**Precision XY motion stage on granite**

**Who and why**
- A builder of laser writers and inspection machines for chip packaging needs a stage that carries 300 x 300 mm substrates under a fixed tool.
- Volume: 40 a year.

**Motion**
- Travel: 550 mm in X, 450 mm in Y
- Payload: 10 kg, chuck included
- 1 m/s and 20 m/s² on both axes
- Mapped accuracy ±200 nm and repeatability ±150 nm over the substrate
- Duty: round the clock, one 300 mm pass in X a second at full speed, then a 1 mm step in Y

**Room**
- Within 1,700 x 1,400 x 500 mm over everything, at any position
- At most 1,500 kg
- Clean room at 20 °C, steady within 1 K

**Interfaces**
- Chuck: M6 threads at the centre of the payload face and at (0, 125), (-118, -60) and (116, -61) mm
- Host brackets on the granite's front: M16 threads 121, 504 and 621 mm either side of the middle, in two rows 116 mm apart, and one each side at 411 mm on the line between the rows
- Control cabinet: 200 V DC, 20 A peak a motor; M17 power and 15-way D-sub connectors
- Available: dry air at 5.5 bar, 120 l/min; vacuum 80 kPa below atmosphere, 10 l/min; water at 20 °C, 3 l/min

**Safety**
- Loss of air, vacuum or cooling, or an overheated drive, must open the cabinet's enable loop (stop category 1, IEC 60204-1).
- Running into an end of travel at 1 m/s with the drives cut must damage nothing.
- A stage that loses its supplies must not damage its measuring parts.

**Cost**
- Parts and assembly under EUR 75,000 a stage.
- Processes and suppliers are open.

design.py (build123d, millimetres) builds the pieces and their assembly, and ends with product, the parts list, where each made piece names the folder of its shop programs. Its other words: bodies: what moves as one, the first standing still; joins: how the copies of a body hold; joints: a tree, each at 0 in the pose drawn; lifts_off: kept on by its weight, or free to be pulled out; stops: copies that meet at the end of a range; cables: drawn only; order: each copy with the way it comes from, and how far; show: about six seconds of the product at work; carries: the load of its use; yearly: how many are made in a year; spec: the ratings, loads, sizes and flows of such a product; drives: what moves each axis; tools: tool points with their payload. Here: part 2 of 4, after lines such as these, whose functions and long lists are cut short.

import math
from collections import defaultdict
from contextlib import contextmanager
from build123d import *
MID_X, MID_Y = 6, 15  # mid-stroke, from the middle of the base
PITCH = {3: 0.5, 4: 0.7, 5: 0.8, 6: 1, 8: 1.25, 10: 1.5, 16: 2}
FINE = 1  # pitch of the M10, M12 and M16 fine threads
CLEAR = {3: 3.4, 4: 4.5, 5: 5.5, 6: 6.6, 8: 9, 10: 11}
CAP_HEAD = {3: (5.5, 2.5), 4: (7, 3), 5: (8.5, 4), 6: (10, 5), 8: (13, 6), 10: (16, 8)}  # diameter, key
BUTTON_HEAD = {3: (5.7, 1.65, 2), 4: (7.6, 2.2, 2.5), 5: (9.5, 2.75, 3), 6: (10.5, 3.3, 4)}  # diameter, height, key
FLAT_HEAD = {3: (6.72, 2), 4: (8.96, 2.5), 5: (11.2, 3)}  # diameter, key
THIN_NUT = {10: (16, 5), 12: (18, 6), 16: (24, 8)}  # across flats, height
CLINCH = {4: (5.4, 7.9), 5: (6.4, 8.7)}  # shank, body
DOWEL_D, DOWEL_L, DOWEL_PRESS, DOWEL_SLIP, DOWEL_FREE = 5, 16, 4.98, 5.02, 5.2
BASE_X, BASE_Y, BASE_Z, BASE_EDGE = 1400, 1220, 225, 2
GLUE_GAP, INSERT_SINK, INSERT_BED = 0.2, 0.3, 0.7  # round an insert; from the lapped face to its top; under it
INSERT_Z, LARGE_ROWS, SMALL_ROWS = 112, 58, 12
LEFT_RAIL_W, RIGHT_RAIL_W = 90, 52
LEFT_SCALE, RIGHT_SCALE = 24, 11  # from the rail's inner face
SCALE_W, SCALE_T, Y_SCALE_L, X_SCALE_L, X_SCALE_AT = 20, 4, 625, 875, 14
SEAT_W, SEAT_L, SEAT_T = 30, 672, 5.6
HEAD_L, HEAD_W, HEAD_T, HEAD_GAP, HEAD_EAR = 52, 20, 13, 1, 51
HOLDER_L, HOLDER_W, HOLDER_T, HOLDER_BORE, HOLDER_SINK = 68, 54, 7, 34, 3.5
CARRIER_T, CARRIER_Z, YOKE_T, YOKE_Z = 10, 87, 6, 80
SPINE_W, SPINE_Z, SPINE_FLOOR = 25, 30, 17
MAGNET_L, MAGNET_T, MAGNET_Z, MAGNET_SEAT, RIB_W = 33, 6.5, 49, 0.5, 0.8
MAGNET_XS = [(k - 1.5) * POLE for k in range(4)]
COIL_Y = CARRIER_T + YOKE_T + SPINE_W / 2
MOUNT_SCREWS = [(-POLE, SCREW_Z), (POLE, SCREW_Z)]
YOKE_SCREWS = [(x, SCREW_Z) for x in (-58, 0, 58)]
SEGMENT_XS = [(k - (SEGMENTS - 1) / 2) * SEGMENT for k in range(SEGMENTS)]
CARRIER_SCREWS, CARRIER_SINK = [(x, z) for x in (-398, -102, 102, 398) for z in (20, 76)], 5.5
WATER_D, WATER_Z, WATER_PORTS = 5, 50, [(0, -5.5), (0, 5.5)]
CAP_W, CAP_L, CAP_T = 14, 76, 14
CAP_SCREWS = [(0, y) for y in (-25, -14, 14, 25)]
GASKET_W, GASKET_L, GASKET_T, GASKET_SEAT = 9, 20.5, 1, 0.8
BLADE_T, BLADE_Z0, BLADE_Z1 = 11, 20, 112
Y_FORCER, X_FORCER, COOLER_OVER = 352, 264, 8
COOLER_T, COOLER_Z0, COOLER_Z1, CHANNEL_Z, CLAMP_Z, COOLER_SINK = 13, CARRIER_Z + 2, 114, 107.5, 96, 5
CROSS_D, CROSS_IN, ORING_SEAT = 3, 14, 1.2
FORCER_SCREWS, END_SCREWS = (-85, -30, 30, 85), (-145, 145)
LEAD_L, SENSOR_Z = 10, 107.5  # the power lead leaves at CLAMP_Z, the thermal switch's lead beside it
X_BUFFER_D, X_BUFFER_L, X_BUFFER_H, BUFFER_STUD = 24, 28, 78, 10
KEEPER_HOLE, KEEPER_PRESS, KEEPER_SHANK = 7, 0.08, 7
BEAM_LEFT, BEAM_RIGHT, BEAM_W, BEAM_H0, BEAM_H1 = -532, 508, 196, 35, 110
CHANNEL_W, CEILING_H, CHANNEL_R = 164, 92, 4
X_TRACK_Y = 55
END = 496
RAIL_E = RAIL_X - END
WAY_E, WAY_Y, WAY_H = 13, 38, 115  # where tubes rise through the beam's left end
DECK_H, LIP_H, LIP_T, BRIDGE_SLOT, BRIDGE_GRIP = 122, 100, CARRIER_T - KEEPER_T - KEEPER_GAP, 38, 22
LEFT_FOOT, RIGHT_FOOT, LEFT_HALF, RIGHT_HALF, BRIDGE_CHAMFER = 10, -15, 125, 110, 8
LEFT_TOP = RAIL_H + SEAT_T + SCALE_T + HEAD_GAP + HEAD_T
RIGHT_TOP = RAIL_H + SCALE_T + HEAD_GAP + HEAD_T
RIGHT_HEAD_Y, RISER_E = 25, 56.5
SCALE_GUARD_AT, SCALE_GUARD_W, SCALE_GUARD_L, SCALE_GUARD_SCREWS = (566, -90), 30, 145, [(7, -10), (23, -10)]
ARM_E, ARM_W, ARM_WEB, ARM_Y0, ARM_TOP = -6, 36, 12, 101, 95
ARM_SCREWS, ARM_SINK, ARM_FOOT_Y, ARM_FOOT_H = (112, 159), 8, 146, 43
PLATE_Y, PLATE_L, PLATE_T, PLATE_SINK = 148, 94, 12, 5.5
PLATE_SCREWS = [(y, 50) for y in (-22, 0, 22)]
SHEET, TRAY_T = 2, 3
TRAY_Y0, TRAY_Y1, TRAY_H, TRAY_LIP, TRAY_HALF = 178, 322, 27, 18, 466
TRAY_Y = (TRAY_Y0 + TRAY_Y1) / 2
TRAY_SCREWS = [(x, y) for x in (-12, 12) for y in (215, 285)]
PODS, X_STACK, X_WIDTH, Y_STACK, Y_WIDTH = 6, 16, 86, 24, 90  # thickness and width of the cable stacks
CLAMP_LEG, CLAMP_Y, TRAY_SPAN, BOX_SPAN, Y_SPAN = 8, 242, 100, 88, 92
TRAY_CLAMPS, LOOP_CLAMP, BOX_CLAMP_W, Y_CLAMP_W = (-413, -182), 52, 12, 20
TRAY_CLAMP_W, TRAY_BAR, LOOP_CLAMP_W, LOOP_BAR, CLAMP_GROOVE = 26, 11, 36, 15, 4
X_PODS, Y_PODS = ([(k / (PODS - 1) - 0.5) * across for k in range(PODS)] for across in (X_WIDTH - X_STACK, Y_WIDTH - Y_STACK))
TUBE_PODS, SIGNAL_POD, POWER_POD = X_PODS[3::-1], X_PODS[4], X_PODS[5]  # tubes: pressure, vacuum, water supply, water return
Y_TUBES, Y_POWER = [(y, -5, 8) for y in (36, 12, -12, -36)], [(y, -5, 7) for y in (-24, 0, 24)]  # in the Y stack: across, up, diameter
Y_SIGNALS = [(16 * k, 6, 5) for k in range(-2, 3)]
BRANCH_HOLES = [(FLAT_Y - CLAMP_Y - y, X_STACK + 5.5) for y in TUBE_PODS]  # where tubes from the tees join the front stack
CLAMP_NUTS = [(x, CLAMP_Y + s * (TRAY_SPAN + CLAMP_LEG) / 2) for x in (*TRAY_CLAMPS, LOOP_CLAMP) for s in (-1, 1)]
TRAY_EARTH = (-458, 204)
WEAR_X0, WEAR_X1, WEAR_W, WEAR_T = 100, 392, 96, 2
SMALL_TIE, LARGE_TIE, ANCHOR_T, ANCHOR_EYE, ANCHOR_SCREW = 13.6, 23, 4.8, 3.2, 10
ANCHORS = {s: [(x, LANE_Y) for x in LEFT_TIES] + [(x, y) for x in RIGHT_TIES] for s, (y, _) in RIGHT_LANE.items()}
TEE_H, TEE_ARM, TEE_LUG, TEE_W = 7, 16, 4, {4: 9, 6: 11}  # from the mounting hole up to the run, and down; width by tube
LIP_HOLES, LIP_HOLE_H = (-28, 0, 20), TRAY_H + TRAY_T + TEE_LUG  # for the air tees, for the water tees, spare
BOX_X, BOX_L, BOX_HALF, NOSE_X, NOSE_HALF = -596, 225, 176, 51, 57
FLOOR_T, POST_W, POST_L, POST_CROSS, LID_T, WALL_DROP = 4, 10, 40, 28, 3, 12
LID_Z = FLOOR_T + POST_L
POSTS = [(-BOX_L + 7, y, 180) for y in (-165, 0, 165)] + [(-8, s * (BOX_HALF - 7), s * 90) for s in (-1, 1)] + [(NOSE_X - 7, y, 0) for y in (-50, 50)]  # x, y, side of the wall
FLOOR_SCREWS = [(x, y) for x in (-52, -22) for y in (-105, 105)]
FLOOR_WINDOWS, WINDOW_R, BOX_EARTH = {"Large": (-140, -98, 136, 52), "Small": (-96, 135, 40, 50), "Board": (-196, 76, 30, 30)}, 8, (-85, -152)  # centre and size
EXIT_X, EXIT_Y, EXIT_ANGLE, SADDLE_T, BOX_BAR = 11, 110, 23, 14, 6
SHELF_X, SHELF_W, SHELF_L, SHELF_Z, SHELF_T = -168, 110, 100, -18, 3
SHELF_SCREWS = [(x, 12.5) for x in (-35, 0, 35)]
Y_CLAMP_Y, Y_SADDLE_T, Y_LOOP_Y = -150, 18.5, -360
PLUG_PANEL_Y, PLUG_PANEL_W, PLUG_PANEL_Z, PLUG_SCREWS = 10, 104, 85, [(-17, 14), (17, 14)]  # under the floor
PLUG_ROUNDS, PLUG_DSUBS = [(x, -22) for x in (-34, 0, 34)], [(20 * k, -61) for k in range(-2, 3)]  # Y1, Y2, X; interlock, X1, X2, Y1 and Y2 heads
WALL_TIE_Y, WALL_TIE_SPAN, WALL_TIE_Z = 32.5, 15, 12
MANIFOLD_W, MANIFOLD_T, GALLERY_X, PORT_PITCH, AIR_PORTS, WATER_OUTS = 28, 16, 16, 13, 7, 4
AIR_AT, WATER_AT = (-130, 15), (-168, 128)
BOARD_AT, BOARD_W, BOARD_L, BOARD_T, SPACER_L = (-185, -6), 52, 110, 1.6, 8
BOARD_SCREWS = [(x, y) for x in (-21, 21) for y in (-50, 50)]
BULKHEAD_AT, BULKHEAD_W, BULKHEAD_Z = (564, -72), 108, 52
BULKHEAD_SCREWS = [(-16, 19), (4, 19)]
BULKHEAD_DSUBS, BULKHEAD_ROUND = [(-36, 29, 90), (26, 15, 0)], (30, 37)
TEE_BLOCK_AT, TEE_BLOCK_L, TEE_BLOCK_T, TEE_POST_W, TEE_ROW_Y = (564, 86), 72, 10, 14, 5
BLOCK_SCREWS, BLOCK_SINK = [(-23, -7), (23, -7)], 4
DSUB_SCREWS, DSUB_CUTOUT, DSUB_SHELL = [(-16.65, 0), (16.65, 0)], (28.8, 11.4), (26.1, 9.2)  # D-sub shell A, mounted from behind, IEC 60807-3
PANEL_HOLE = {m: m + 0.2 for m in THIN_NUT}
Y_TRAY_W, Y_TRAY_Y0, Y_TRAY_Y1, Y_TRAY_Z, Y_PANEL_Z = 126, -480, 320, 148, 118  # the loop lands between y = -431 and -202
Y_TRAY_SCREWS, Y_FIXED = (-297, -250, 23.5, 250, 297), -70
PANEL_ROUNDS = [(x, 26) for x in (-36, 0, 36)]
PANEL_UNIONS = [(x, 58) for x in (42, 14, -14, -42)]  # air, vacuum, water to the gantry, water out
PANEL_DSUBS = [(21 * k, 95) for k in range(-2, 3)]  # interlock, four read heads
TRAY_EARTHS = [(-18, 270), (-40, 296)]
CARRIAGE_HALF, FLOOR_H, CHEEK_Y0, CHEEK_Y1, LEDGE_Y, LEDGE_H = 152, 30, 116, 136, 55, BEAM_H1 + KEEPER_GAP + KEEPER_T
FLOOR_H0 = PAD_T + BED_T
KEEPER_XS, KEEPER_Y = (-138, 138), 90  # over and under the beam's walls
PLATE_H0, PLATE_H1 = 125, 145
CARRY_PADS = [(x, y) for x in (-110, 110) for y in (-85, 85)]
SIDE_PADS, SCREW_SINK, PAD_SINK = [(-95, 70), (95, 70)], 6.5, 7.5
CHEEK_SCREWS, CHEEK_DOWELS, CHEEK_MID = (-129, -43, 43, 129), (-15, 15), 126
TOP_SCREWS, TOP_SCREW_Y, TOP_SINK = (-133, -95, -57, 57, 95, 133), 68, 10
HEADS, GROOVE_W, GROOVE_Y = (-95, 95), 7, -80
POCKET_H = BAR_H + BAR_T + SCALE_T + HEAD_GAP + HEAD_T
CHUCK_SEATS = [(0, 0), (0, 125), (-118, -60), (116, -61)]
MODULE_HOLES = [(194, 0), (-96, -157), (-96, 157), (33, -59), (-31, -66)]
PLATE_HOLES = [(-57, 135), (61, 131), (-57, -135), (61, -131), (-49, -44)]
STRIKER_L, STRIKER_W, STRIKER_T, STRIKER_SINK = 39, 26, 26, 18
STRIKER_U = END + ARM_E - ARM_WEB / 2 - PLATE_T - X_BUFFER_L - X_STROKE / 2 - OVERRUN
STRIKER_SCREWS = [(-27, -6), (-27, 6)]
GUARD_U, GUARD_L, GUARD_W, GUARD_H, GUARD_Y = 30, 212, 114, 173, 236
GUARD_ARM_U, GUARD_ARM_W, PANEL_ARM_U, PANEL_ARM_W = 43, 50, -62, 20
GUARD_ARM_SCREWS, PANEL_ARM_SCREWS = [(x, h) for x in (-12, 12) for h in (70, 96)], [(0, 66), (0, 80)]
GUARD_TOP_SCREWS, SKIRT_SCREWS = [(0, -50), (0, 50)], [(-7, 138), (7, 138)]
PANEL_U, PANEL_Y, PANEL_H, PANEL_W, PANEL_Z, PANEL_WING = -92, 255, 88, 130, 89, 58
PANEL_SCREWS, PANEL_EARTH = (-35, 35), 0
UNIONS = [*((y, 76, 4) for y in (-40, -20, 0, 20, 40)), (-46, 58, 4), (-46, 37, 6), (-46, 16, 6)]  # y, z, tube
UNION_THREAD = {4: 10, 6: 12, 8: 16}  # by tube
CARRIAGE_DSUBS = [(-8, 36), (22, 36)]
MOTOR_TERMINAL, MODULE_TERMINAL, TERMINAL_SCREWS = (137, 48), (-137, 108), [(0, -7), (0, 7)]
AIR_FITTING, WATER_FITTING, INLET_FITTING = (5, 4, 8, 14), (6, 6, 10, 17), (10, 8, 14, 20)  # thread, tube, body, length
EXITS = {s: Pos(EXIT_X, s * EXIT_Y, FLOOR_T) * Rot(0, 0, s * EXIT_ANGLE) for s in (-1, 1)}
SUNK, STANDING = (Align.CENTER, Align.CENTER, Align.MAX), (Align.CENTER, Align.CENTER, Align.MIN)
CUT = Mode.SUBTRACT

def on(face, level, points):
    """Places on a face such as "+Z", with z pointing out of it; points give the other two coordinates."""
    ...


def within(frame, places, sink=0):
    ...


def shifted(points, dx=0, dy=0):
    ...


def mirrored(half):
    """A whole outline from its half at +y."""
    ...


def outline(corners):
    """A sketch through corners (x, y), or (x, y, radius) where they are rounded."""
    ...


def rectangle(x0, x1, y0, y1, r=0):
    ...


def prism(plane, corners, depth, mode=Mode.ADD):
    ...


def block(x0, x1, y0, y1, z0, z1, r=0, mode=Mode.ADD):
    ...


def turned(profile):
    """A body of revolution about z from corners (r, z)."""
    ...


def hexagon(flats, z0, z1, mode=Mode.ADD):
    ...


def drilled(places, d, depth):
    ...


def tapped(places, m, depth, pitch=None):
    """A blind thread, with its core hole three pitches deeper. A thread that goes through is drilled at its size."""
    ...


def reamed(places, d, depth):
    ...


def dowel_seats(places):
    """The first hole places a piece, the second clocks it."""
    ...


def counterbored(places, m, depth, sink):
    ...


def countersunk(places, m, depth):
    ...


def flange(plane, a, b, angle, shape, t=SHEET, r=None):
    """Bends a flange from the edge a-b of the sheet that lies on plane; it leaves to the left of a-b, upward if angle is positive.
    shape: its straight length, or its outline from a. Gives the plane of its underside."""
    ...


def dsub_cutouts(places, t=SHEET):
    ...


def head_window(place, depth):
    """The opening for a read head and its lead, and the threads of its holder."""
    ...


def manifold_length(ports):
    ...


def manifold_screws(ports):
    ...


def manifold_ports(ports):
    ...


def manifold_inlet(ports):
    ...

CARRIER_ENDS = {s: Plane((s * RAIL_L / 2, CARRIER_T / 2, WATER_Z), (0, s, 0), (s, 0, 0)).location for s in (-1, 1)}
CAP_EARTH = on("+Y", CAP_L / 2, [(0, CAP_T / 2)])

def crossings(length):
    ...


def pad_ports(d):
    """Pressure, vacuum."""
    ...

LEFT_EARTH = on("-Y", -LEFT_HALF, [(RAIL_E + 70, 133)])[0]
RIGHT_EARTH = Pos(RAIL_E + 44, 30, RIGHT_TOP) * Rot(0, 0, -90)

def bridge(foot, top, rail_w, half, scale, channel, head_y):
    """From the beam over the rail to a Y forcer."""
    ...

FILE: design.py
def make_left_bridge():
    with BuildPart() as body:
        add(bridge(LEFT_FOOT, LEFT_TOP, LEFT_RAIL_W, LEFT_HALF, LEFT_SCALE, SEAT_W + 6, 0))
        block(WAY_E, RAIL_E + 8, -WAY_Y, WAY_Y, LIP_H, DECK_H, 6.5, CUT)  # way for the tubes
        block(RISER_E - 9.5, RISER_E + 4.5, -WAY_Y, WAY_Y, DECK_H, LEFT_TOP - 7, 6.5, CUT)
        block(RISER_E - 4.5, RISER_E + 4.5, -46, 46, BEAM_H1, LEFT_TOP, 4.4, CUT)
        tapped(on("+Z", LEFT_TOP, [(-BOX_X - END - x, y) for x, y in FLOOR_SCREWS]), 5, 10)
        tapped([LEFT_EARTH], 4, 7)
        tips = [(way_out * Pos(clamp_screws(BOX_SPAN)[s < 0])).position for s, way_out in EXITS.items()]
        drilled(on("+Z", LEFT_TOP, [(-BOX_X - END - tip.X, tip.Y) for tip in tips]), CLEAR[5], 3)  # room for the tips of the box clamps' screws
    return body.part


def make_right_bridge():
    with BuildPart() as body:
        add(bridge(RIGHT_FOOT, RIGHT_TOP, RIGHT_RAIL_W, RIGHT_HALF, RIGHT_SCALE, SCALE_W + 12, RIGHT_HEAD_Y))
        chamfer(body.edges().filter_by(Axis.Y).group_by(Axis.X)[-1].sort_by(Axis.Z)[-1], BRIDGE_CHAMFER)
        tapped(on("+Z", RIGHT_TOP, shifted(BULKHEAD_SCREWS, BULKHEAD_AT[0] - END, BULKHEAD_AT[1]) + shifted(BLOCK_SCREWS, TEE_BLOCK_AT[0] - END, TEE_BLOCK_AT[1])) + [RIGHT_EARTH], 4, 7)
        tapped(on("+Z", RIGHT_TOP, shifted(SCALE_GUARD_SCREWS, SCALE_GUARD_AT[0] - END, SCALE_GUARD_AT[1])), 3, 7)
    return body.part


def make_scale_guard():
    """Keeps the bundle from the front tray off the right scale."""
    with BuildPart() as guard:
        prism(Plane.XY, [(0, 0, 2), (0, -SCALE_GUARD_L, 2), (11, -SCALE_GUARD_L, 2), (SCALE_GUARD_W, 27 - SCALE_GUARD_L, 2), (SCALE_GUARD_W, 0, 2)], SHEET)
        drilled(on("+Z", SHEET, SCALE_GUARD_SCREWS), CLEAR[3], SHEET)
    return guard.part


def make_tray_arm():
    foot_y, post_y, post_h = 192, TRAY_Y1 - 22, 64
    with BuildPart() as arm:
        with BuildSketch(Plane.YZ):
            add(outline([(ARM_Y0, BEAM_H0), (foot_y, BEAM_H0, 4.5), (foot_y, TRAY_H), (TRAY_Y1, TRAY_H), (TRAY_Y1, post_h), (post_y, post_h), (post_y, 46, 4.5), (post_y - 22, 46, 10),
                         (197, ARM_TOP, 10), (ARM_Y0, ARM_TOP, 6)]))
            with Locations((213, 60)):
                Circle(13, mode=CUT)
        extrude(amount=ARM_WEB / 2, both=True)
        with BuildSketch(Plane.YZ):
            add(outline([(foot_y, TRAY_H), (TRAY_Y1, TRAY_H), (TRAY_Y1, post_h), (post_y, post_h), (post_y, BEAM_H0, 4.5), (foot_y, BEAM_H0)]))
            add(outline(rectangle(ARM_Y0, ARM_FOOT_Y, BEAM_H0, ARM_FOOT_H)))  # bears 216 N m; the X buffer gives it 77
        extrude(amount=ARM_W / 2, both=True)
        tapped(on("-Z", BEAM_H0, [(0, y) for y in ARM_SCREWS]), 6, 12)
        drilled(on("-Z", TRAY_H, TRAY_SCREWS), 4, BEAM_H0 - TRAY_H)
        drilled(on("+X", ARM_WEB / 2, shifted(PLATE_SCREWS, PLATE_Y)), 5, ARM_WEB)
        tapped(on("+Y", TRAY_Y1, [(0, 48)]), 10, 12)  # for the transport lock
        with Locations(*on("+Y", TRAY_Y1, [(0, 48)])):
            Cone(4, 8.5, 4.5, align=SUNK, mode=CUT)
        tapped(on("+Z", post_h, [(-12, post_y + 8), (12, post_y + 8)]), 4, 6)
    return arm.part


def make_buffer_plate():
    """x = 0 lies against the tray arm."""
    with BuildPart() as plate:
        with BuildSketch(Plane.YZ):
            add(outline(rectangle(-PLATE_L / 2, PLATE_L / 2, ARM_FOOT_H + 0.5, ARM_TOP)))
            chamfer(vertices().group_by(Axis.Y)[-1], 9)
        extrude(amount=PLATE_T)
        counterbored(on("+X", PLATE_T, PLATE_SCREWS), 5, PLATE_T, PLATE_SINK)
        drilled(on("+X", PLATE_T, [(0, X_BUFFER_H)]), 6, PLATE_T)
    return plate.part


def clamp_screws(span):
    return [(0, s * (span + CLAMP_LEG) / 2) for s in (-1, 1)]


def tray(side):
    """z = 0 is the underside, y = 0 the middle of the width."""
    flat, tip = (TRAY_Y1 - TRAY_Y0) / 2 - 2 * TRAY_T, END + ARM_E + ARM_W / 2
    holes = lambda points: on("+Z", TRAY_T, [(x, side * (y - TRAY_Y)) for x, y in points])
    with BuildPart() as sheet:
        with BuildSketch():
            Rectangle(2 * TRAY_HALF, 2 * flat)
            RectangleRounded(2 * tip, 2 * flat - 18, 3)
        extrude(amount=TRAY_T)
        for s in (-1, 1):
            flange(Plane.XY, (-s * TRAY_HALF, s * flat), (s * TRAY_HALF, s * flat), 90, TRAY_LIP - 2 * TRAY_T, TRAY_T)
            drilled(holes(shifted(TRAY_SCREWS, s * (END + ARM_E))), CLEAR[4], TRAY_T)
        drilled(holes([*CLAMP_NUTS, TRAY_EARTH]), CLINCH[4][0], TRAY_T)
        drilled(holes(shifted(ANCHORS[side], ANCHOR_SCREW)), 3, TRAY_T)
        if side < 0:
            drilled(on("-Y", TRAY_Y - TRAY_Y1, [(x, LIP_HOLE_H - TRAY_H + TRAY_T) for x in LIP_HOLES]), CLEAR[3], TRAY_T)
    return sheet.part


def make_front_tray():
    return tray(-1)


def make_rear_tray():
    return tray(1)


def grooved_clamp(width, bar):
    """A bridge over a stack of flat cables that run along x. Its screws go in from above, in the groove."""
    with BuildPart() as clamp:
        add(saddle(width, TRAY_SPAN, X_STACK + bar, bar))
        with Locations((0, 0, X_STACK + bar)):
            Box(10, TRAY_SPAN + 2 * CLAMP_LEG, CLAMP_GROOVE, align=SUNK, mode=CUT)
    return clamp.part


def make_tray_clamp():
    return grooved_clamp(TRAY_CLAMP_W, TRAY_BAR)


def make_loop_clamp():
    with BuildPart() as clamp:
        add(grooved_clamp(LOOP_CLAMP_W, LOOP_BAR))
        drilled(on("+X", LOOP_CLAMP_W / 2, BRANCH_HOLES), 6.6, LOOP_CLAMP_W)
        tapped(on("+Y", TRAY_SPAN / 2 + CLAMP_LEG, [(x, X_STACK + 9) for x in (-11, 11)]), 3, 6)  # for a cable tie's base
    return clamp.part


def make_wear_strip():
    with BuildPart() as strip:
        block(WEAR_X0, WEAR_X1, -WEAR_W / 2, WEAR_W / 2, 0, WEAR_T, 3)
    return strip.part


def make_box_clamp():
    """Screwed from above, so that a cable stack can be changed under the lid."""
    with BuildPart() as clamp:
        add(saddle(BOX_CLAMP_W, BOX_SPAN, X_STACK + BOX_BAR, BOX_BAR))
        with Locations((0, 0, X_STACK)), GridLocations(0, 17, 1, 5):
            Box(BOX_CLAMP_W, 7, 2.5, align=STANDING, mode=CUT)
    return clamp.part


def make_y_clamp():
    with BuildPart() as clamp:
        Box(Y_CLAMP_W, Y_SPAN + 2 * CLAMP_LEG, Y_STACK + 8, align=STANDING)
        Box(Y_CLAMP_W, Y_SPAN, Y_STACK, align=STANDING, mode=CUT)
        tapped(on("-Z", 0, clamp_screws(Y_SPAN)), 4, 10)
    return clamp.part


def saddle(width, span, height, roof=4):
    """Lifts a stack of flat cables; round ones pass under it."""
    with BuildPart() as bar:
        Box(width, span + 2 * CLAMP_LEG, height, align=STANDING)
        Box(width, span, height - roof, align=STANDING, mode=CUT)
        drilled(on("+Z", height, clamp_screws(span)), CLEAR[4], height)
    return bar.part


def make_box_saddle():
    return saddle(BOX_CLAMP_W, BOX_SPAN, SADDLE_T)


def make_y_saddle():
    return saddle(Y_CLAMP_W, Y_SPAN, Y_SADDLE_T)


# Junction box
POST_PLACES = [Pos(x, y, FLOOR_T) * Rot(0, 0, side) for x, y, side in POSTS]
POST_FACES = [post * on("+X", POST_W / 2 + SHEET, [(0, POST_CROSS)])[0] for post in POST_PLACES]
MANIFOLD_NUTS = shifted(manifold_screws(AIR_PORTS), *AIR_AT) + shifted(manifold_screws(WATER_OUTS), *WATER_AT)
SHELF_NUTS = shifted(SHELF_SCREWS, SHELF_X, SHELF_Z)


def make_box_floor():
    back, half, nose = -BOX_L + SHEET, BOX_HALF - SHEET, NOSE_X - SHEET
    with BuildPart() as floor:
        with BuildSketch():
            add(outline(mirrored([(back, half, 4), (-1, half), (nose, NOSE_HALF), (nose, 43), (36, 43), (36, 56, 3), (-19, 56, 3)])))
            for x, y, length, width in FLOOR_WINDOWS.values():
                with Locations((x, y)):
                    RectangleRounded(length, width, WINDOW_R, mode=CUT)
        extrude(amount=FLOOR_T)
        drilled(on("+Z", FLOOR_T, FLOOR_SCREWS), CLEAR[5], FLOOR_T)
        drilled(on("+Z", FLOOR_T, [(SHELF_X + y, Y_CLAMP_Y) for _, y in clamp_screws(Y_SPAN)] + shifted(PLUG_SCREWS, SHELF_X, PLUG_PANEL_Y)), CLEAR[4], FLOOR_T)
        drilled(on("+Z", FLOOR_T, MANIFOLD_NUTS), CLINCH[5][0], FLOOR_T)
        drilled(on("+Z", FLOOR_T, [BOX_EARTH]), CLINCH[4][0], FLOOR_T)
        drilled(on("+Z", FLOOR_T, shifted(BOARD_SCREWS, *BOARD_AT)), 4.2, FLOOR_T)
        countersunk(on("-Z", 0, [post[:2] for post in POSTS]), 3, FLOOR_T)
        for way_out in EXITS.values():
            drilled(within(way_out, on("+Z", 0, clamp_screws(BOX_SPAN))), 4, FLOOR_T)
    return floor.part


def make_box_post():
    with BuildPart() as post:
        Box(POST_W, POST_W, POST_L, align=STANDING)
        tapped(on("+Z", POST_L, [(0, 0)]) + on("-Z", 0, [(0, 0)]), 3, 7)
        drilled(on("+X", POST_W / 2, [(0, POST_CROSS)]), 3, POST_W)
    return post.part


def make_box_wall():
    flat, back = BOX_HALF - 2 * SHEET, Plane.YZ.offset(-BOX_L)
    with BuildPart() as wall:
        prism(back, rectangle(-flat, flat, -WALL_DROP, LID_Z), SHEET)
        flange(back, (-flat, -WALL_DROP), (-flat, LID_Z), 90, BOX_L - 2 * SHEET)
        flange(back, (flat, LID_Z), (flat, -WALL_DROP), 90, BOX_L - 2 * SHEET)
        drilled(POST_FACES[:5], CLEAR[3], SHEET)
        drilled(on("-Y", -BOX_HALF, SHELF_NUTS), CLINCH[4][0], SHEET)
    return wall.part


def make_inner_wall():
    face, high = Plane.YZ.offset(NOSE_X - SHEET), LID_Z - 1
    with BuildPart() as wall:
        prism(face, rectangle(-NOSE_HALF, NOSE_HALF + 5, 1, LID_Z), SHEET)
        flange(face, (NOSE_HALF + 5, LID_Z), (NOSE_HALF + 5, 1), 38, [(0, 0), (high, 0), (high, 56), (high - 10, 56), (high - 19, 46)])
        drilled(POST_FACES[5:], CLEAR[3], SHEET)
        drilled(on("+X", NOSE_X, [(s * WALL_TIE_Y + k * WALL_TIE_SPAN / 2, WALL_TIE_Z) for s in (-1, 1) for k in (-1, 1)]), CLEAR[4], SHEET)
    return wall.part


PLUG_SOCKETS = [place * Rot(0, 0, 90) for place in on("-Y", 0, PLUG_DSUBS)]


def make_plug_panel():
    """Takes the plugs of the Y stack. y = 0 is the face on their side, z = 0 the underside of the box's floor."""
    half, root, face = PLUG_PANEL_W / 2, -2 * SHEET, Plane.XZ.offset(-SHEET)
    with BuildPart() as panel:
        prism(face, [(-half, -PLUG_PANEL_Z, 3), (half, -PLUG_PANEL_Z, 3), (half, root), (-half, root)], SHEET)
        flange(face, (-half, root), (half, root), -90, 20)
        drilled(on("-Y", 0, PLUG_ROUNDS), PANEL_HOLE[16], SHEET)
        dsub_cutouts(PLUG_SOCKETS)
        drilled(on("+Z", 0, PLUG_SCREWS), CLINCH[4][0], SHEET)
    return panel.part


def make_box_lid():
    with BuildPart() as lid:
        with BuildSketch():
            add(outline(mirrored([(-BOX_L, BOX_HALF, 4), (1, BOX_HALF, 3), (NOSE_X + 1, NOSE_HALF, 3)])))
        extrude(amount=LID_T)
        countersunk(on("+Z", LID_T, [post[:2] for post in POSTS]), 3, LID_T)
    return lid.part


def make_cable_shelf():
    """Holds the Y loop down. y = 0 lies against the box's wall."""
    t = SHELF_T
    flat, root, side = SHELF_W / 2 - 2 * t, -2 * t, SHELF_L - 2 * t - 7
    with BuildPart() as shelf:
        block(-flat, flat, -SHELF_L, root, 0, t)
        flange(Plane.XY, (-flat + 4, root), (flat - 4, root), 90, 15, t)
        flange(Plane.XY, (flat, root - 4), (flat, root - 4 - side), 90, [(0, 0), (side, 0), (side, 8), (0, 14)], t)
        flange(Plane.XY, (-flat, root - 4 - side), (-flat, root - 4), 90, [(0, 0), (side, 0), (side, 14), (0, 8)], t)
        flange(Plane.XY, (flat, -SHELF_L), (-flat, -SHELF_L), 25, 28, t, 10)
        drilled(on("+Y", 0, SHELF_SCREWS), CLEAR[4], t)
    return shelf.part


def manifold(ports, m):
    length = manifold_length(ports)
    with BuildPart() as bar:
        block(0, MANIFOLD_W, -length / 2, length / 2, 0, MANIFOLD_T)
        drilled(manifold_inlet(ports), 10, 9)
        drilled(manifold_inlet(ports), 10 - FINE, length - 9)
        drilled(manifold_ports(ports), m, 5)
        drilled(manifold_ports(ports), m - PITCH[m], MANIFOLD_W - GALLERY_X)
        drilled(on("+Z", MANIFOLD_T, manifold_screws(ports)), CLEAR[5], MANIFOLD_T)
    return bar.part


def make_air_manifold():
    return manifold(AIR_PORTS, AIR_FITTING[0])


def make_water_manifold():
    return manifold(WATER_OUTS, WATER_FITTING[0])


def make_interlock_board():
    with BuildPart() as board:
        with BuildSketch():
            RectangleRounded(BOARD_W, BOARD_L, 2)
            with Locations(*BOARD_SCREWS):
                Circle(1.6, mode=CUT)
        extrude(amount=BOARD_T)
    return board.part


# Right bulkhead: y = 0 is its front face
BULKHEAD_SOCKETS = [on("-Y", 0, [(x, z)])[0] * Rot(0, 0, turn) for x, z, turn in BULKHEAD_DSUBS]


def make_bulkhead():
    half, root, face = BULKHEAD_W / 2, 2 * SHEET, Plane.XZ.offset(-SHEET)
    with BuildPart() as sheet:
        prism(face, [(-half, root), (half, root), (half, BULKHEAD_Z), (-half, BULKHEAD_Z, 2)], SHEET)
        flange(face, (half - 3, root), (-half, root), -90, 24)
        flange(face, (half, BULKHEAD_Z), (half, root + 3), -90, [(0, 0), (BULKHEAD_Z - root - 3, 0), (BULKHEAD_Z - root - 3, 32), (0, 8)])
        prism(Plane.XZ, rectangle(-14, 2, 11, 44, 6), -SHEET, CUT)
        drilled(on("-Y", 0, [BULKHEAD_ROUND]), PANEL_HOLE[16], SHEET)
        dsub_cutouts(BULKHEAD_SOCKETS)
        drilled(on("+Z", SHEET, BULKHEAD_SCREWS), CLEAR[4], SHEET)
    return sheet.part


TEE_SCREWS = [(TEE_ROW_Y, TEE_BLOCK_T + TEE_LUG)]


def make_tee_block():
    """Three tees lie on each side of its post, on one screw."""
    with BuildPart() as bar:
        Box(TEE_BLOCK_L, 26, TEE_BLOCK_T, align=STANDING)
        Box(TEE_POST_W, 26, TEE_BLOCK_T + 12, align=STANDING)
        drilled(on("+X", TEE_POST_W / 2, TEE_SCREWS), 3, TEE_POST_W)
        counterbored(on("+Z", TEE_BLOCK_T, BLOCK_SCREWS), 4, TEE_BLOCK_T, BLOCK_SINK)
    return bar.part


# Fixed tray of the Y cable: x = 0 lies against the base, z = 0 is the tray's floor
Y_PANEL = Pos(-Y_TRAY_W / 2, Y_TRAY_Y1, 0)
STAGE_SOCKETS = [Y_PANEL * place * Rot(0, 0, 90) for place in on("+Y", 0, PANEL_DSUBS)]
Y_CABLE_X = MID_X + BOX_X + SHELF_X + BASE_X / 2


def make_y_tray():
    bend, floor = 2 * SHEET, Plane.XY.offset(-SHEET)
    with BuildPart() as sheet:
        prism(floor, rectangle(-Y_TRAY_W + bend, -bend, Y_TRAY_Y0, Y_TRAY_Y1 - bend), SHEET)
        flange(floor, (-bend, Y_TRAY_Y1 - bend - 3), (-bend, Y_TRAY_Y0), -90, Y_TRAY_Z - INSERT_Z + 12)
        flange(floor, (-Y_TRAY_W + bend, Y_TRAY_Y0), (-Y_TRAY_W + bend, Y_TRAY_Y1 - bend - 3), 90, 10)
        flange(floor, (-Y_TRAY_W + bend + 3, Y_TRAY_Y1 - bend), (-bend - 3, Y_TRAY_Y1 - bend), 90, Y_PANEL_Z - SHEET)
        drilled(on("+X", 0, [(y, INSERT_Z - Y_TRAY_Z) for y in Y_TRAY_SCREWS]), CLEAR[6], SHEET)
        drilled(on("+Z", 0, [(Y_CABLE_X + y, Y_FIXED) for _, y in clamp_screws(Y_SPAN)]), CLEAR[4], SHEET)
        drilled(on("+Z", 0, TRAY_EARTHS), CLINCH[4][0], SHEET)
        drilled(within(Y_PANEL, on("+Y", 0, PANEL_ROUNDS + PANEL_UNIONS)), PANEL_HOLE[16], SHEET)
        dsub_cutouts(STAGE_SOCKETS)
    return sheet.part


# Carriage
FORCER_Y = X_TRACK_Y - CLAMP_Z
FORCER_H = CEILING_H - COIL_Y - BLADE_T / 2 - COOLER_T

FLOOR_KEEPERS = on("+Z", FLOOR_H, [(x, s * KEEPER_Y) for x in KEEPER_XS for s in (-1, 1)])


def make_carriage_floor():
    thick = FLOOR_H - FLOOR_H0
    with BuildPart() as floor:
        block(-CARRIAGE_HALF, CARRIAGE_HALF, -CHEEK_Y1, CHEEK_Y1, FLOOR_H0, FLOOR_H, 4)
        for x0, x1, y0, y1 in ((-80, -5, -20, 106), (5, 80, -20, 106), (-140, -90, -20, 55), (90, 140, -20, 55), (-80, 80, -106, -68)):
            block(x0, x1, y0, y1, FLOOR_H0 + 4, FLOOR_H, 10.5, CUT)
        drilled(on("+Z", FLOOR_H, CARRY_PADS), 6, thick)
        drilled(on("+Z", FLOOR_H, [(x + math.copysign(20, x), y - math.copysign(15, y)) for x, y in CARRY_PADS]), 3.5, thick)  # for the pad beds' epoxy
        counterbored(on("-Z", FLOOR_H0, [(x, s * CHEEK_MID) for x in CHEEK_SCREWS for s in (-1, 1)]), 6, thick, SCREW_SINK)
        counterbored(on("-Z", FLOOR_H0, [(x, FORCER_Y) for x in FORCER_SCREWS]), 5, thick, SCREW_SINK)
        reamed(on("+Z", FLOOR_H, [(x, s * CHEEK_MID) for x in CHEEK_DOWELS for s in (-1, 1)]), DOWEL_PRESS, DOWEL_L / 2)
        drilled(FLOOR_KEEPERS, KEEPER_HOLE, KEEPER_SHANK + 1)
    return floor.part


def make_forcer_post():
    """A laminate, so that the X motor's heat goes into its water and not into the carriage."""
    with BuildPart() as post:
        Box(2 * FORCER_SCREWS[-1] + 30, 20, FORCER_H - FLOOR_H, align=STANDING)
        drilled(on("-Z", 0, [(x, 0) for x in FORCER_SCREWS]), CLEAR[5], FORCER_H - FLOOR_H)
    return post.part


ARM_BOLTS = shifted(GUARD_ARM_SCREWS, GUARD_ARM_U) + shifted(PANEL_ARM_SCREWS, PANEL_ARM_U)


def cheek(terminal):
    """The rear one: a wall beside the beam, and a ledge over it."""
    thick = CHEEK_Y1 - CHEEK_Y0
    with BuildPart() as wall:
        with BuildSketch(Plane.YZ):
            add(outline([(CHEEK_Y0, FLOOR_H), (CHEEK_Y1, FLOOR_H), (CHEEK_Y1, PLATE_H0), (LEDGE_Y, PLATE_H0), (LEDGE_Y, LEDGE_H), (CHEEK_Y0, LEDGE_H)]))
        extrude(amount=CARRIAGE_HALF, both=True)
        drilled(on("+Z", PLATE_H0, [(x, TOP_SCREW_Y) for x in TOP_SCREWS]), 6, PLATE_H0 - LEDGE_H)
        tapped(on("-Z", FLOOR_H, [(x, CHEEK_MID) for x in CHEEK_SCREWS]), 6, 14)
        drilled(on("+Z", PLATE_H0, [(x, KEEPER_Y) for x in KEEPER_XS]), KEEPER_HOLE, PLATE_H0 - LEDGE_H)
        tapped(on("+Z", PLATE_H0, [(140, CHEEK_MID)]), 6, 10)  # for the transport lock
        tapped(on("+Y", CHEEK_Y1, [(-67, 42), (67, 42)]), 5, 8)
        dowel_seats(on("-Z", FLOOR_H, [(x, CHEEK_MID) for x in CHEEK_DOWELS]))
        drilled(on("+Y", CHEEK_Y1, SIDE_PADS), 16, thick)
        counterbored(on("-Y", CHEEK_Y0, ARM_BOLTS), 5, thick, 8)
        tapped(on("+Y", CHEEK_Y1, [(s * (STRIKER_U + x), X_BUFFER_H + z) for x, z in STRIKER_SCREWS for s in (-1, 1)]), 5, 10)
        tapped(on("+Y", CHEEK_Y1, shifted(TERMINAL_SCREWS, *terminal)), 3, 7)
    return wall.part


def make_rear_cheek():
    return cheek(MODULE_TERMINAL)


def make_front_cheek():
    with BuildPart() as wall:
        add(cheek(MOTOR_TERMINAL))
        mirror(about=Plane.XZ, mode=Mode.REPLACE)
    return wall.part


def make_top_plate():
    thick = PLATE_H1 - PLATE_H0
    left, right, half = HEADS[0] - HEAD_EAR, HEADS[1] - HEAD_EAR, GROOVE_W / 2
    with BuildPart() as plate:
        with BuildSketch(Plane.XY.offset(PLATE_H0)):
            add(outline(mirrored([(203, 8, 5), (162, 70, 10.5), (157, 96, 4), (130, 97, 10.5), (108, 119, 10.5), (108, 143, 4), (-56, 150, 10.5), (-76, 166, 5), (-106, 166, 5),
                                  (-106, 121, 10.5), (-132, 100, 10.5), (-156, 100, 5)])))
        extrude(amount=thick)
        prism(Plane.XY.offset(POCKET_H), [(left - half, 0), (left - half, -110), (left + half, -110), (left + half, GROOVE_Y - half, 8), (right + half, GROOVE_Y - half, 14), (right + half, 0),
                                          (right - half, 0), (right - half, GROOVE_Y + half, 7), (left + half, GROOVE_Y + half, 4), (left + half, 0)], thick, CUT)  # way of the heads' leads
        for x in HEADS:
            block(x - HOLDER_L / 2 - 1, x + HOLDER_L / 2 + 1, -HOLDER_W / 2 - 1, HOLDER_W / 2 + 1, POCKET_H, PLATE_H1, 4.5, CUT)
            block(x - HEAD_EAR - 4, x, -4.5, 4.5, POCKET_H, PLATE_H1, 4, CUT)
            head_window(Pos(x, 0, POCKET_H), thick)
        for s in (-1, 1):
            block(140, 220, s * 38 - 18, s * 38 + 18, PLATE_H0, PLATE_H0 + 11, 8.5, CUT)
        block(185, 220, -38, 38, PLATE_H0, PLATE_H0 + 3.5, mode=CUT)  # the nose passes over the right bridge's web
        counterbored(on("+Z", PLATE_H1, [(x, s * TOP_SCREW_Y) for x in TOP_SCREWS for s in (-1, 1)]), 6, thick, TOP_SINK)
        for points, seat, m in ((CHUCK_SEATS, 18, 6), (MODULE_HOLES, 11, 5)):
            drilled(on("+Z", PLATE_H1, points), seat, 0.5)
            tapped(on("+Z", PLATE_H1, points), m, 11)
        tapped(on("+Z", PLATE_H1, PLATE_HOLES), 8, 12)
    return plate.part


def make_striker():
    """x = 0 meets the X buffer, z = 0 lies against the cheek."""
    with BuildPart() as striker:
        with BuildSketch():
            add(outline(rectangle(-STRIKER_L, 0, -STRIKER_W / 2, STRIKER_W / 2)))
            chamfer(vertices(), 4)
        extrude(amount=STRIKER_T)
        counterbored(on("+Z", STRIKER_T, STRIKER_SCREWS), 5, STRIKER_T, STRIKER_SINK)
    return striker.part


def make_guard_arm():
    """Carries the moving end of an X cable stack, which the guard clamps on it."""
    inner, outer = GUARD_Y - GUARD_W / 2 + SHEET, GUARD_Y + GUARD_W / 2 - SHEET
    with BuildPart() as arm:
        with BuildSketch(Plane.YZ):
            add(outline([(CHEEK_Y1, 62), (152, 62), (235, 92, 30), (outer, 92), (outer, GUARD_H, 2.5), (inner, GUARD_H, 2.5), (inner, 104, 6.5), (CHEEK_Y1, 104)]))
            add(outline(rectangle(inner + 10, outer - 10, 102, GUARD_H - X_STACK - 8, 6.5)), mode=CUT)
            add(outline([(154, 72, 6.5), (208, 94, 6.5), (154, 94, 6.5)]), mode=CUT)
        extrude(amount=GUARD_ARM_W / 2, both=True)
        block(-GUARD_ARM_W, GUARD_ARM_W, GUARD_Y - BOX_SPAN / 2, GUARD_Y + BOX_SPAN / 2, GUARD_H - X_STACK, GUARD_H, mode=CUT)
        tapped(on("-Y", CHEEK_Y1, GUARD_ARM_SCREWS), 5, 9)
        tapped(on("+Z", GUARD_H, shifted(GUARD_TOP_SCREWS, 0, GUARD_Y)), 4, 8)
        drilled(on("-Y", inner, SKIRT_SCREWS) + on("+Y", outer, SKIRT_SCREWS), 4, 10)
        drilled(on("+Y", outer, shifted(SKIRT_SCREWS, 0, -14)), 4, 10)  # spare threads, for cable ties' bases
        tapped([place for s, face in ((-1, "-X"), (1, "+X")) for place in on(face, s * GUARD_ARM_W / 2, [(232, 97), (187, 80)])], 3, 6)
    return arm.part


def make_loop_guard():
    """z = 0 is the underside of its roof, x = 0 the middle of the guard arm."""
    x0, flat, skirt = GUARD_U - GUARD_ARM_U, GUARD_W / 2 - 2 * SHEET, GUARD_L - 3
    shape = [(0, 0), (skirt, 0), (skirt, 10), (60, 39), (0, 39)]
    with BuildPart() as guard:
        block(x0, x0 + GUARD_L, -flat, flat, 0, SHEET)
        flange(Plane.XY, (x0, flat), (x0 + skirt, flat), -90, shape)
        flange(Plane.XY, (x0 + skirt, -flat), (x0, -flat), -90, [(skirt - x, y) for x, y in shape])
        flange(Plane.XY, (x0 + GUARD_L, flat), (x0 + GUARD_L, -flat), 20, 32, r=30)
        drilled(on("+Z", SHEET, GUARD_TOP_SCREWS + shifted(GUARD_TOP_SCREWS, 13)), CLEAR[4], SHEET)
        drilled(on("+Y", GUARD_W / 2, shifted(SKIRT_SCREWS, 0, -GUARD_H)), CLEAR[4], GUARD_W)
    return guard.part


def make_panel_arm():
    with BuildPart() as arm:
        with BuildSketch(Plane.YZ):
            add(outline([(CHEEK_Y1, 58), (152, 58), (205, PANEL_H - 10, 30), (PANEL_Y + 50, PANEL_H - 10, 3), (PANEL_Y + 50, PANEL_H), (CHEEK_Y1, PANEL_H)]))
        extrude(amount=PANEL_ARM_W / 2, both=True)
        tapped(on("-Y", CHEEK_Y1, PANEL_ARM_SCREWS), 5, 9)
        drilled(on("+Z", PANEL_H, [(0, PANEL_Y + y) for y in (*PANEL_SCREWS, PANEL_EARTH)]), 4, 10)
    return arm.part


PANEL_SOCKETS = [place * Rot(0, 0, 90) for place in on("-X", 0, CARRIAGE_DSUBS)]


def make_fitting_panel():
    """x = 0 is the outer face of its web, z = 0 the underside of its foot."""
    flat, root, low = PANEL_W / 2 - 2 * SHEET, 2 * SHEET, 2 * SHEET + 3
    wing = rectangle(0, PANEL_Z - low, 0, PANEL_WING - root)
    with BuildPart() as panel:
        prism(Plane.YZ, rectangle(-flat, flat, root, PANEL_Z), SHEET)
        flange(Plane.YZ, (flat - 3, root), (-flat + 3, root), 90, 38)
        flange(Plane.YZ, (-flat, low), (-flat, PANEL_Z), 90, wing)
        flange(Plane.YZ, (flat, PANEL_Z), (flat, low), 90, wing)
        prism(Plane.XZ.offset(-PANEL_W / 2), rectangle(15, 45, 14, 68, 7), PANEL_W, CUT)
        drilled(on("+Y", PANEL_W / 2, [(23, 76), (37, 76)]), CLEAR[3], PANEL_W)
        for y, z, tube in UNIONS:
            drilled(on("-X", 0, [(y, z)]), PANEL_HOLE[UNION_THREAD[tube]], SHEET)
        dsub_cutouts(PANEL_SOCKETS)
        drilled(on("+Z", SHEET, [(PANEL_ARM_U - PANEL_U, y) for y in (*PANEL_SCREWS, PANEL_EARTH)]), CLEAR[4], SHEET)
    return panel.part


# Bought fittings and connectors
def make_fitting(m, tube, body, length, orifice=None):
    stud, bore = 4 if m < 10 else 7, (orifice or tube - 1.6) / 2
    with BuildPart() as fitting:
        turned([(bore, -stud), (m / 2, -stud), (m / 2, 0), (body / 2, 0), (body / 2, length - 3), (body / 2 - 1, length - 3), (body / 2 - 1, length - 1), (body / 2, length - 1),
                (body / 2, length), (tube / 2, length), (tube / 2, 4), (bore, 4)])
    return fitting.part


def tube_socket(place, length, tube):
    with Locations(place):
        Cylinder(tube / 2 + 2, length - 3, align=STANDING)
        Cylinder(tube / 2 + 1, length, align=STANDING)
    drilled([place * Pos(0, 0, length)], tube, length - 6)


ELBOW_MOUTH = on("+Y", 18, [(0, 7)])[0]
UNION_MOUTHS = (on("-Z", -16, [(0, 0)])[0], on("+Y", 18, [(0, 11)])[0])
MAIN_MOUTHS = (on("-Z", -22, [(0, 0)])[0], Pos(0, 0, 18))
TEE_MOUTHS = (on("-X", -TEE_ARM, [(0, TEE_H)])[0], on("+X", TEE_ARM, [(0, TEE_H)])[0], Pos(0, 0, TEE_H + TEE_ARM))


def make_water_elbow():
    with BuildPart() as elbow:
        Cylinder(3, 4, align=SUNK)
        Box(11, 11, 13, align=STANDING)
        tube_socket(ELBOW_MOUTH * Pos(0, 0, -18), 18, 6)
        drilled(on("-Z", -4, [(0, 0)]), 4, 13)
        drilled([ELBOW_MOUTH], 3.6, 18)
    return elbow.part


def make_bulkhead_elbow(tube):
    m = UNION_THREAD[tube]
    with BuildPart() as union:
        Cylinder(m / 2, 10, align=SUNK)
        hexagon(m + 4, 0, 4)
        Box(11, 11, 17, align=STANDING)
        tube_socket(UNION_MOUTHS[0] * Pos(0, 0, -10), 10, tube)
        tube_socket(UNION_MOUTHS[1] * Pos(0, 0, -18), 18, tube)
    return union.part


def make_bulkhead_union():
    with BuildPart() as union:
        Cylinder(UNION_THREAD[8] / 2, 14, align=SUNK)
        hexagon(19, 0, 5)
        for mouth in MAIN_MOUTHS:
            tube_socket(mouth * Pos(0, 0, -18), 18, 8)
        Hole(3)
    return union.part


def make_tee(tube):
    """Its mounting hole lies along y."""
    half = TEE_W[tube] / 2
    with BuildPart() as tee:
        block(-half, half, -half, half, -TEE_LUG, TEE_H + half)
        for mouth in TEE_MOUTHS:
            tube_socket(mouth * Pos(0, 0, -TEE_ARM), TEE_ARM, tube)
        drilled(on("+Y", half, [(0, 0)]), 3.2, 2 * half)
    return tee.part


POD_BORE, NECK_D, NECK_L, DISTRIBUTOR_L = 8, 8.3, 12, 20
OUTLETS = {4: [(x, y) for x in (-4.2, 4.2) for y in (-4.2, 4.2)], 2: [(0, -4.2), (0, 4.2)]}


def make_distributor(ways):
    """The inlet's socket is a neck below z = 0, which stretches the bore of a sleeve by 4 %."""
    with BuildPart() as body:
        Cylinder(NECK_D / 2, NECK_L, align=SUNK)
        with BuildSketch():
            RectangleRounded(2 * OUTLETS[ways][-1][0] + 8.4, 2 * OUTLETS[ways][-1][1] + 8.4, 4)
        extrude(amount=DISTRIBUTOR_L - 6)
        for outlet in on("+Z", 0, OUTLETS[ways]):
            tube_socket(outlet, DISTRIBUTOR_L, 4)
        drilled(on("-Z", -NECK_L, [(0, 0)]), 4, NECK_L)
    return body.part


def make_port_plug():
    with BuildPart() as plug:
        turned([(0, -5), (3, -5), (3, 0), (4.5, 0), (4.5, 2.5, 1), (0, 2.5)])
    return plug.part


SWITCH_L, FLOW_L = 32, 36


def make_pressure_switch():
    with BuildPart() as switch:
        Cylinder(2.5, 4, align=SUNK)
        Cylinder(6, SWITCH_L, align=STANDING)
    return switch.part


def make_flow_switch():
    with BuildPart() as switch:
        Cylinder(5, 7, align=SUNK)
        Cylinder(7.5, FLOW_L, align=STANDING)
        drilled([Pos(0, 0, FLOW_L)], 8, 12)
        Hole(3)
    return switch.part


DSUB_BACK, DSUB_HOOD, ROUND_BACK, ROUND_PLUG = 16, 42, 30, 52


def make_dsub_socket():
    """z = 0 is the panel's face on the plug's side."""
    with BuildPart() as socket:
        block(-19.6, 19.6, -6.2, 6.2, -SHEET - 4, -SHEET, 1.5)
        block(-13, 13, -5.5, 5.5, -DSUB_BACK, -SHEET, 2)
        block(-12.5, 12.5, -4, 4, -SHEET, 4, 2.5)
        drilled(on("+Z", -SHEET, DSUB_SCREWS), 3, 4)
    return socket.part


def make_dsub_plug():
    with BuildPart() as plug:
        block(-20.5, 20.5, -7.5, 7.5, 0, 6, 2)
        prism(Plane.XZ.offset(-7.5), [(-13.4, 6), (13.4, 6), (13.4, 26, 4), (7, 34), (-7, 34), (-13.4, 26, 4)], 15)
        Cylinder(5, DSUB_HOOD, align=STANDING)
        with BuildSketch():
            RectangleRounded(*DSUB_SHELL, 2.9)
        extrude(amount=0.2 - SHEET)
        block(-12.65, 12.65, -4.2, 4.2, -SHEET, 4.2, 2.5, CUT)
        drilled(on("+Z", 6, DSUB_SCREWS), CLEAR[3], 6)
    return plug.part


def make_jack_screw():
    with BuildPart() as jack:
        Cylinder(1.5, SHEET + 4, align=SUNK)
        hexagon(5, 0, 4.8)
        drilled([Pos(0, 0, 4.8)], 3, 4)
    return jack.part


LUG_T = 0.8
LUG_MOUTH = on("+X", 16, [(0, 2.2)])[0]


def make_earth_lug():
    with BuildPart() as lug:
        with BuildSketch():
            Circle(4)
            Rectangle(10, 4, align=(Align.MIN, Align.CENTER))
            Circle(2.15, mode=CUT)
        extrude(amount=LUG_T)
        with Locations(LUG_MOUTH):
            Cylinder(2.1, 8, align=SUNK)
        drilled([LUG_MOUTH], 3, 6)
    return lug.part


def make_grommet(size):
    """A channel strip round a window in the box's floor."""
    length, width = FLOOR_WINDOWS[size][2:]
    with BuildPart() as strip:
        for grow, z0, z1 in ((2.5, -1, 0), (0, 0, FLOOR_T), (2.5, FLOOR_T, FLOOR_T + 1)):
            with BuildSketch(Plane.XY.offset(z0)):
                RectangleRounded(length + 2 * grow, width + 2 * grow, WINDOW_R + grow)
                RectangleRounded(length - 2, width - 2, WINDOW_R - 1, mode=CUT)
            extrude(amount=z1 - z0)
    return strip.part


def make_power_socket():
    with BuildPart() as socket:
        turned([(0, -ROUND_BACK), (6, -ROUND_BACK), (7, -14), (8, -14), (8, 0), (11, 0), (11, 3), (8, 3), (8, 12), (0, 12)])
    return socket.part


def make_power_plug():
    with BuildPart() as plug:
        turned([(8, 3), (11.5, 3), (11.5, 20, 1), (9.5, 20), (9.5, 40), (7.5, 42), (7.5, ROUND_PLUG, 1), (0, ROUND_PLUG), (0, 12.5), (8, 12.5)])
        with Locations((0, 0, 5)), PolarLocations(11.5, 16):
            Box(1.6, 1.8, 12, align=STANDING, mode=CUT)
    return plug.part


TERMINAL_W, TERMINAL_T = 28, 20


def make_terminal_block():
    with BuildPart() as terminal:
        Box(TERMINAL_W, TERMINAL_W, TERMINAL_T, align=STANDING)
        with Locations((0, 0, TERMINAL_T)), GridLocations(0, 7, 1, 3):
            Box(TERMINAL_W, 0.8, 2, align=SUNK, mode=CUT)
        counterbored(on("+Z", TERMINAL_T, TERMINAL_SCREWS), 3, TERMINAL_T, 5)
    return terminal.part


SLEEVE_L, SLEEVE_COLLAR = 24, 3


def sleeve(span, stack, grip, bores):
    """The moulded end of a cable stack. Its lines part at -x; its neck, at +x, lies in a clamp. bores: across, up, diameter."""
    with BuildPart() as boot:
        Box(SLEEVE_L - 0.2, span + 6, stack - 0.2)
        with Locations((SLEEVE_L / 2 + grip + SLEEVE_COLLAR / 2, 0, 0)):
            Box(SLEEVE_COLLAR - 0.2, span + 6, stack - 0.2)
        with Locations(((SLEEVE_L + grip) / 2, 0, 0)):
            Box(grip + 1, span - 0.2, stack - 0.2)
        fillet(boot.edges().filter_by(Axis.X), 3)
        for y, z, d in bores:
            drilled(on("-X", -SLEEVE_L / 2, [(y, z)]), d, SLEEVE_L + grip + SLEEVE_COLLAR)
    return boot.part


X_BORES = [(y, 0, 11 if y == SIGNAL_POD else POD_BORE) for y in X_PODS]


def make_y_sleeve():
    return sleeve(Y_SPAN, Y_STACK, Y_CLAMP_W, [(y, z, d + 0.4) for y, z, d in Y_TUBES + Y_POWER + Y_SIGNALS])


def make_box_sleeve():
    return sleeve(BOX_SPAN, X_STACK, BOX_CLAMP_W, X_BORES)


def make_carriage_sleeve():
    return sleeve(BOX_SPAN, X_STACK, GUARD_ARM_W, X_BORES)


def make_tie_anchor():
    """The strap passes under the bridge at x = 0."""
    with BuildPart() as anchor:
        block(-6, ANCHOR_SCREW + 5, -4.5, 4.5, 0, ANCHOR_T, 2)
        block(-3, 3, -5, 5, 1.5, ANCHOR_T, mode=CUT)
        block(-3, 3, -2, 2, ANCHOR_EYE + 0.4, ANCHOR_T)
        countersunk(on("+Z", ANCHOR_T, [(ANCHOR_SCREW, 0)]), 3, ANCHOR_T)
    return anchor.part


def make_cable_tie(d):
    with BuildPart() as tie:
        Cylinder(d / 2 + 1, 4.8)
        with Locations((0, d / 2 + 2, 0)):
            Box(6, 4, 7)
        Hole(d / 2)
    return tie.part


def make_wall_tie():
    """Passes through two holes of the inner wall, and round the tubes that rise behind it. x = 0 is the wall's outer face."""
    half, back = WALL_TIE_SPAN / 2, -10
    with BuildPart() as tie:
        block(back - 1, 1, -half - 0.5, half + 0.5, -1.25, 1.25, 1.5)
        block(back, 0, 0.5 - half, half - 0.5, -1.25, 1.25, 0.5, CUT)
        block(0.5, 4.5, half - 4, half + 0.5, -2.25, 2.25)
    return tie.part


# Standard parts
def make_cap_screw(m, length):
    head, key = CAP_HEAD[m]
    with BuildPart() as screw:
        turned([(0, -length), (0.4 * m, -length), (m / 2, 0.1 * m - length), (m / 2, 0), (head / 2, 0), (head / 2, 0.9 * m), (head / 2 - 0.1 * m, m), (0, m)])
        hexagon(key, 0.45 * m, m, CUT)
    return screw.part


def make_button_screw(m, length):
    head, high, key = BUTTON_HEAD[m]
    with BuildPart() as screw:
        turned([(0, -length), (0.4 * m, -length), (m / 2, 0.1 * m - length), (m / 2, 0), (head / 2, 0), (head / 2, 0.15 * high), (0.42 * head, 0.6 * high), (0.26 * head, high), (0, high)])
        hexagon(key, 0.35 * high, high, CUT)
    return screw.part


def make_flat_screw(m, length):
    head, key = FLAT_HEAD[m]
    with BuildPart() as screw:
        turned([(0, -length), (0.4 * m, -length), (m / 2, 0.1 * m - length), (m / 2, (m - head) / 2), (head / 2, 0), (0, 0)])
        hexagon(key, -0.42 * m, 0, CUT)
    return screw.part


def make_nut(m, flats, height):
    with BuildPart() as nut:
        hexagon(flats, 0, height)
        Hole(m / 2)
    return nut.part


def make_thin_nut(m):
    return make_nut(m, *THIN_NUT[m])


def make_washer(d, bore, height):
    with BuildPart() as washer:
        Cylinder(d / 2, height, align=STANDING)
        Hole(bore / 2)
    return washer.part


def make_clinch_nut(m):
    with BuildPart() as nut:
        Cylinder(CLINCH[m][0] / 2, 0.9, align=SUNK)
        Cylinder(CLINCH[m][1] / 2, 2, align=STANDING)
        Hole(m / 2)
    return nut.part


def make_standoff():
    with BuildPart() as standoff:
        Cylinder(2.1, FLOOR_T + SPACER_L, align=STANDING)
        Hole(1.5)
    return standoff.part


def make_dowel():
    with BuildPart() as dowel:
        Cylinder(DOWEL_D / 2, DOWEL_L, align=STANDING)
        chamfer(dowel.edges().filter_by(GeomType.CIRCLE), 0.5)
    return dowel.part


def make_o_ring():
    with BuildPart() as ring:
        Torus(CROSS_D / 2 + 0.75, 0.75)
    return ring.part


# Assembly: each call places copies and records their step. Screws are A4-80; on gantry and carriage they are set in low-outgassing threadlocker.
AT, BODIES, JOINS, ORDER = defaultdict(list), {"frame": [], "gantry": [], "carriage": []}, [], []
UP, DOWN, OUT, IN = (0, 0, 1), (0, 0, -1), (0, 1, 0), (0, -1, 0)
steps, links = [ORDER], ["frame"]
TUBE_D = (4, 4, 6, 6)  # pressure, vacuum, water supply, water return


def heading(place, way=UP):
    return (place * Pos(*way)).position - place.position


def listed(vector):
    return [round(v, 3) + 0 for v in vector]


def fit(piece, places, way=UP, travel=60, join=None, **words):
    """Puts copies in from way, which is given in each copy's own axes. join: (other copy, kind)."""
    names, by_way = [], defaultdict(list)
    for place in places if isinstance(places, list) else [places]:
        AT[piece].append(place)
        names.append(f"{piece}-{len(AT[piece])}")
        by_way[tuple(listed(heading(place, way)))].append(names[-1])
    BODIES[links[-1]] += names
    steps[-1] += [{"put": put, "from": list(side), "travel": travel, **words} for side, put in by_way.items()]
    if join:
        JOINS.extend([name, *join] for name in names)
    return names[0]


def screws(kind, m, length, places):
    return fit(f"{kind} screw M{m}x{length}", places, travel=length + 12)


@contextmanager
def group(name, frame, way=UP, travel=100):
    steps.append([])
    yield
    name = f"{name} {sum(step.get('group', '').rpartition(' ')[0] == name for step in ORDER) + 1}"
    ORDER.append({"group": name, "steps": steps.pop()})
    steps[-1].append({"put": ["@" + name], "from": listed(heading(frame, way)), "travel": travel})


@contextmanager
def link(body):
    links.append(body)
    yield
    links.pop()


def fittings(piece, size, places):
    """Screws push-in fittings in, and gives their mouths."""
    fit(piece, places, travel=20)
    return [place * Pos(0, 0, size[3]) for place in places]


def bond_inserts(stone, frame, inserts):
    for m, places in inserts.items():
        fit(f"Insert M{m}", within(frame, places, INSERT_SINK), join=(stone, "glue"))


def fit_earth(place, length):
    """A toothed lug under a screw of its own. Gives where its wire leaves."""
    fit("Earth lug", place, travel=10)
    screws("Button", 4, length, place * Pos(0, 0, LUG_T))
    return place * LUG_MOUTH


def fit_yoke(piece, place, side):
    """Magnets are bonded into the seats of the open yoke, north and south poles in turn. side: the way in y that they face."""
    y = YOKE_T * (side > 0) + side * (MAGNET_T / 2 - MAGNET_SEAT)
    with group("yoke", place, OUT):
        yoke = fit(piece, place)
        for k, x in enumerate(MAGNET_XS):
            fit("Magnet", place * Pos(x, y, YOKE_Z) * Rot(0, 0, 180 * k), (0, side * (-1) ** k, 0), join=(yoke, "glue"))


def fit_track(track, feed):
    """A cooled carrier and its magnet segments. feed: the end that takes the hoses. Gives their mouths, and that of its earth lug."""
    with group("carrier", track, OUT):
        fit("Track carrier", track)
        for s, end in CARRIER_ENDS.items():
            end = track * end * Rot(0, 0, 0 if heading(end, OUT).Z > 0 else 180)
            fit("Cap gasket", end * Pos(0, 0, (GASKET_SEAT - GASKET_T) / 2))
            fit("Feed cap" if s == feed else "Return cap", end)
            screws("Cap", 3, 20, within(end, on("+Z", CAP_T, CAP_SCREWS)))
            if s == feed:
                mouths = fittings("Water fitting", WATER_FITTING, within(end, on("+Z", CAP_T, WATER_PORTS)))
                point = within(end, CAP_EARTH)[0]
                earth = fit_earth(Plane(point.position, heading(end), heading(point)).location, 6)
    screws("Cap", 5, 12, within(track, on("+Y", CARRIER_T, CARRIER_SCREWS), CARRIER_SINK))
    spine_y, outer_y = CARRIER_T + YOKE_T, CARRIER_T + YOKE_T + SPINE_W
    for segment in (track * Pos(x, 0, 0) for x in SEGMENT_XS):
        with group("segment", segment, OUT):  # closed in a jig, whose jack screws bear the magnets' pull
            fit_yoke("Inner yoke", segment * Pos(0, CARRIER_T, 0), 1)
            fit("Spine", segment * Pos(0, spine_y, 0), OUT)
            fit_yoke("Outer yoke", segment * Pos(0, outer_y, 0), -1)
            screws("Flat", 4, 35, within(segment, on("+Y", outer_y + YOKE_T, YOKE_SCREWS)))
    screws("Cap", 5, 40, within(track, on("+Y", outer_y, [p for x in SEGMENT_XS for p in shifted(MOUNT_SCREWS, x)])))
    return mouths, earth


def fit_motor(axis, length, track, tail, first, elbows=False):
    """Stacks a forcer between its cooling bars, beginning on side first; lead and hoses leave at the end tail."""
    middle = track * Pos(0, COIL_Y, 0)
    coil = middle * Rot(0, 0, 0 if tail < 0 else 180)
    bars = {s: middle * Rot(0, 0, 90 - s * 90) * Pos(0, BLADE_T / 2, 0) for s in (-1, 1)}
    names = {-1: f"{axis} inner bar", 1: f"{axis} outer bar"}
    rings = lambda s: within(bars[s], on("+Y", -ORING_SEAT / 2, crossings(length)))
    fit(names[first], bars[first], IN)
    fit("O-ring", rings(first), DOWN, 20)
    fit(f"{axis} forcer", coil, (0, first * tail, 0))
    fit("O-ring", rings(-first), UP, 20)
    fit(names[-first], bars[-first], OUT)
    ends = {s: within(middle, on("+X" if s > 0 else "-X", s * (length / 2 + COOLER_OVER), [(y * (BLADE_T + COOLER_T) / 2, CHANNEL_Z) for y in (-1, 1)])) for s in (-1, 1)}
    fit("Port plug", ends[-tail], travel=20)
    if elbows:
        places = [ends[tail][0] * Rot(0, 0, 230), ends[tail][1] * Rot(0, 0, 215)]
        fit("Water elbow", places, travel=20)
        mouths = [place * ELBOW_MOUTH for place in places]
    else:
        mouths = fittings("Water fitting", WATER_FITTING, ends[tail])
    lead, sensor = within(coil, on("-X", -length / 2 - LEAD_L, [(0, CLAMP_Z), (0, SENSOR_Z)]))
    return {"water": mouths, "lead": lead, "sensor": sensor}


def fit_pad(piece, d, place, vacuum=True):
    """Ring and land are ground and lapped flat together once the ring is bonded. Without vacuum, the pocket breathes through its open port."""
    with group("air pad", place, DOWN, 30):
        housing = fit(piece, place)
        fit(f"Carbon ring {d}", place, DOWN, join=(housing, "glue"))
        mouths = fittings("Air fitting", AIR_FITTING, within(place, pad_ports(d)[:1 + vacuum]))
    return mouths
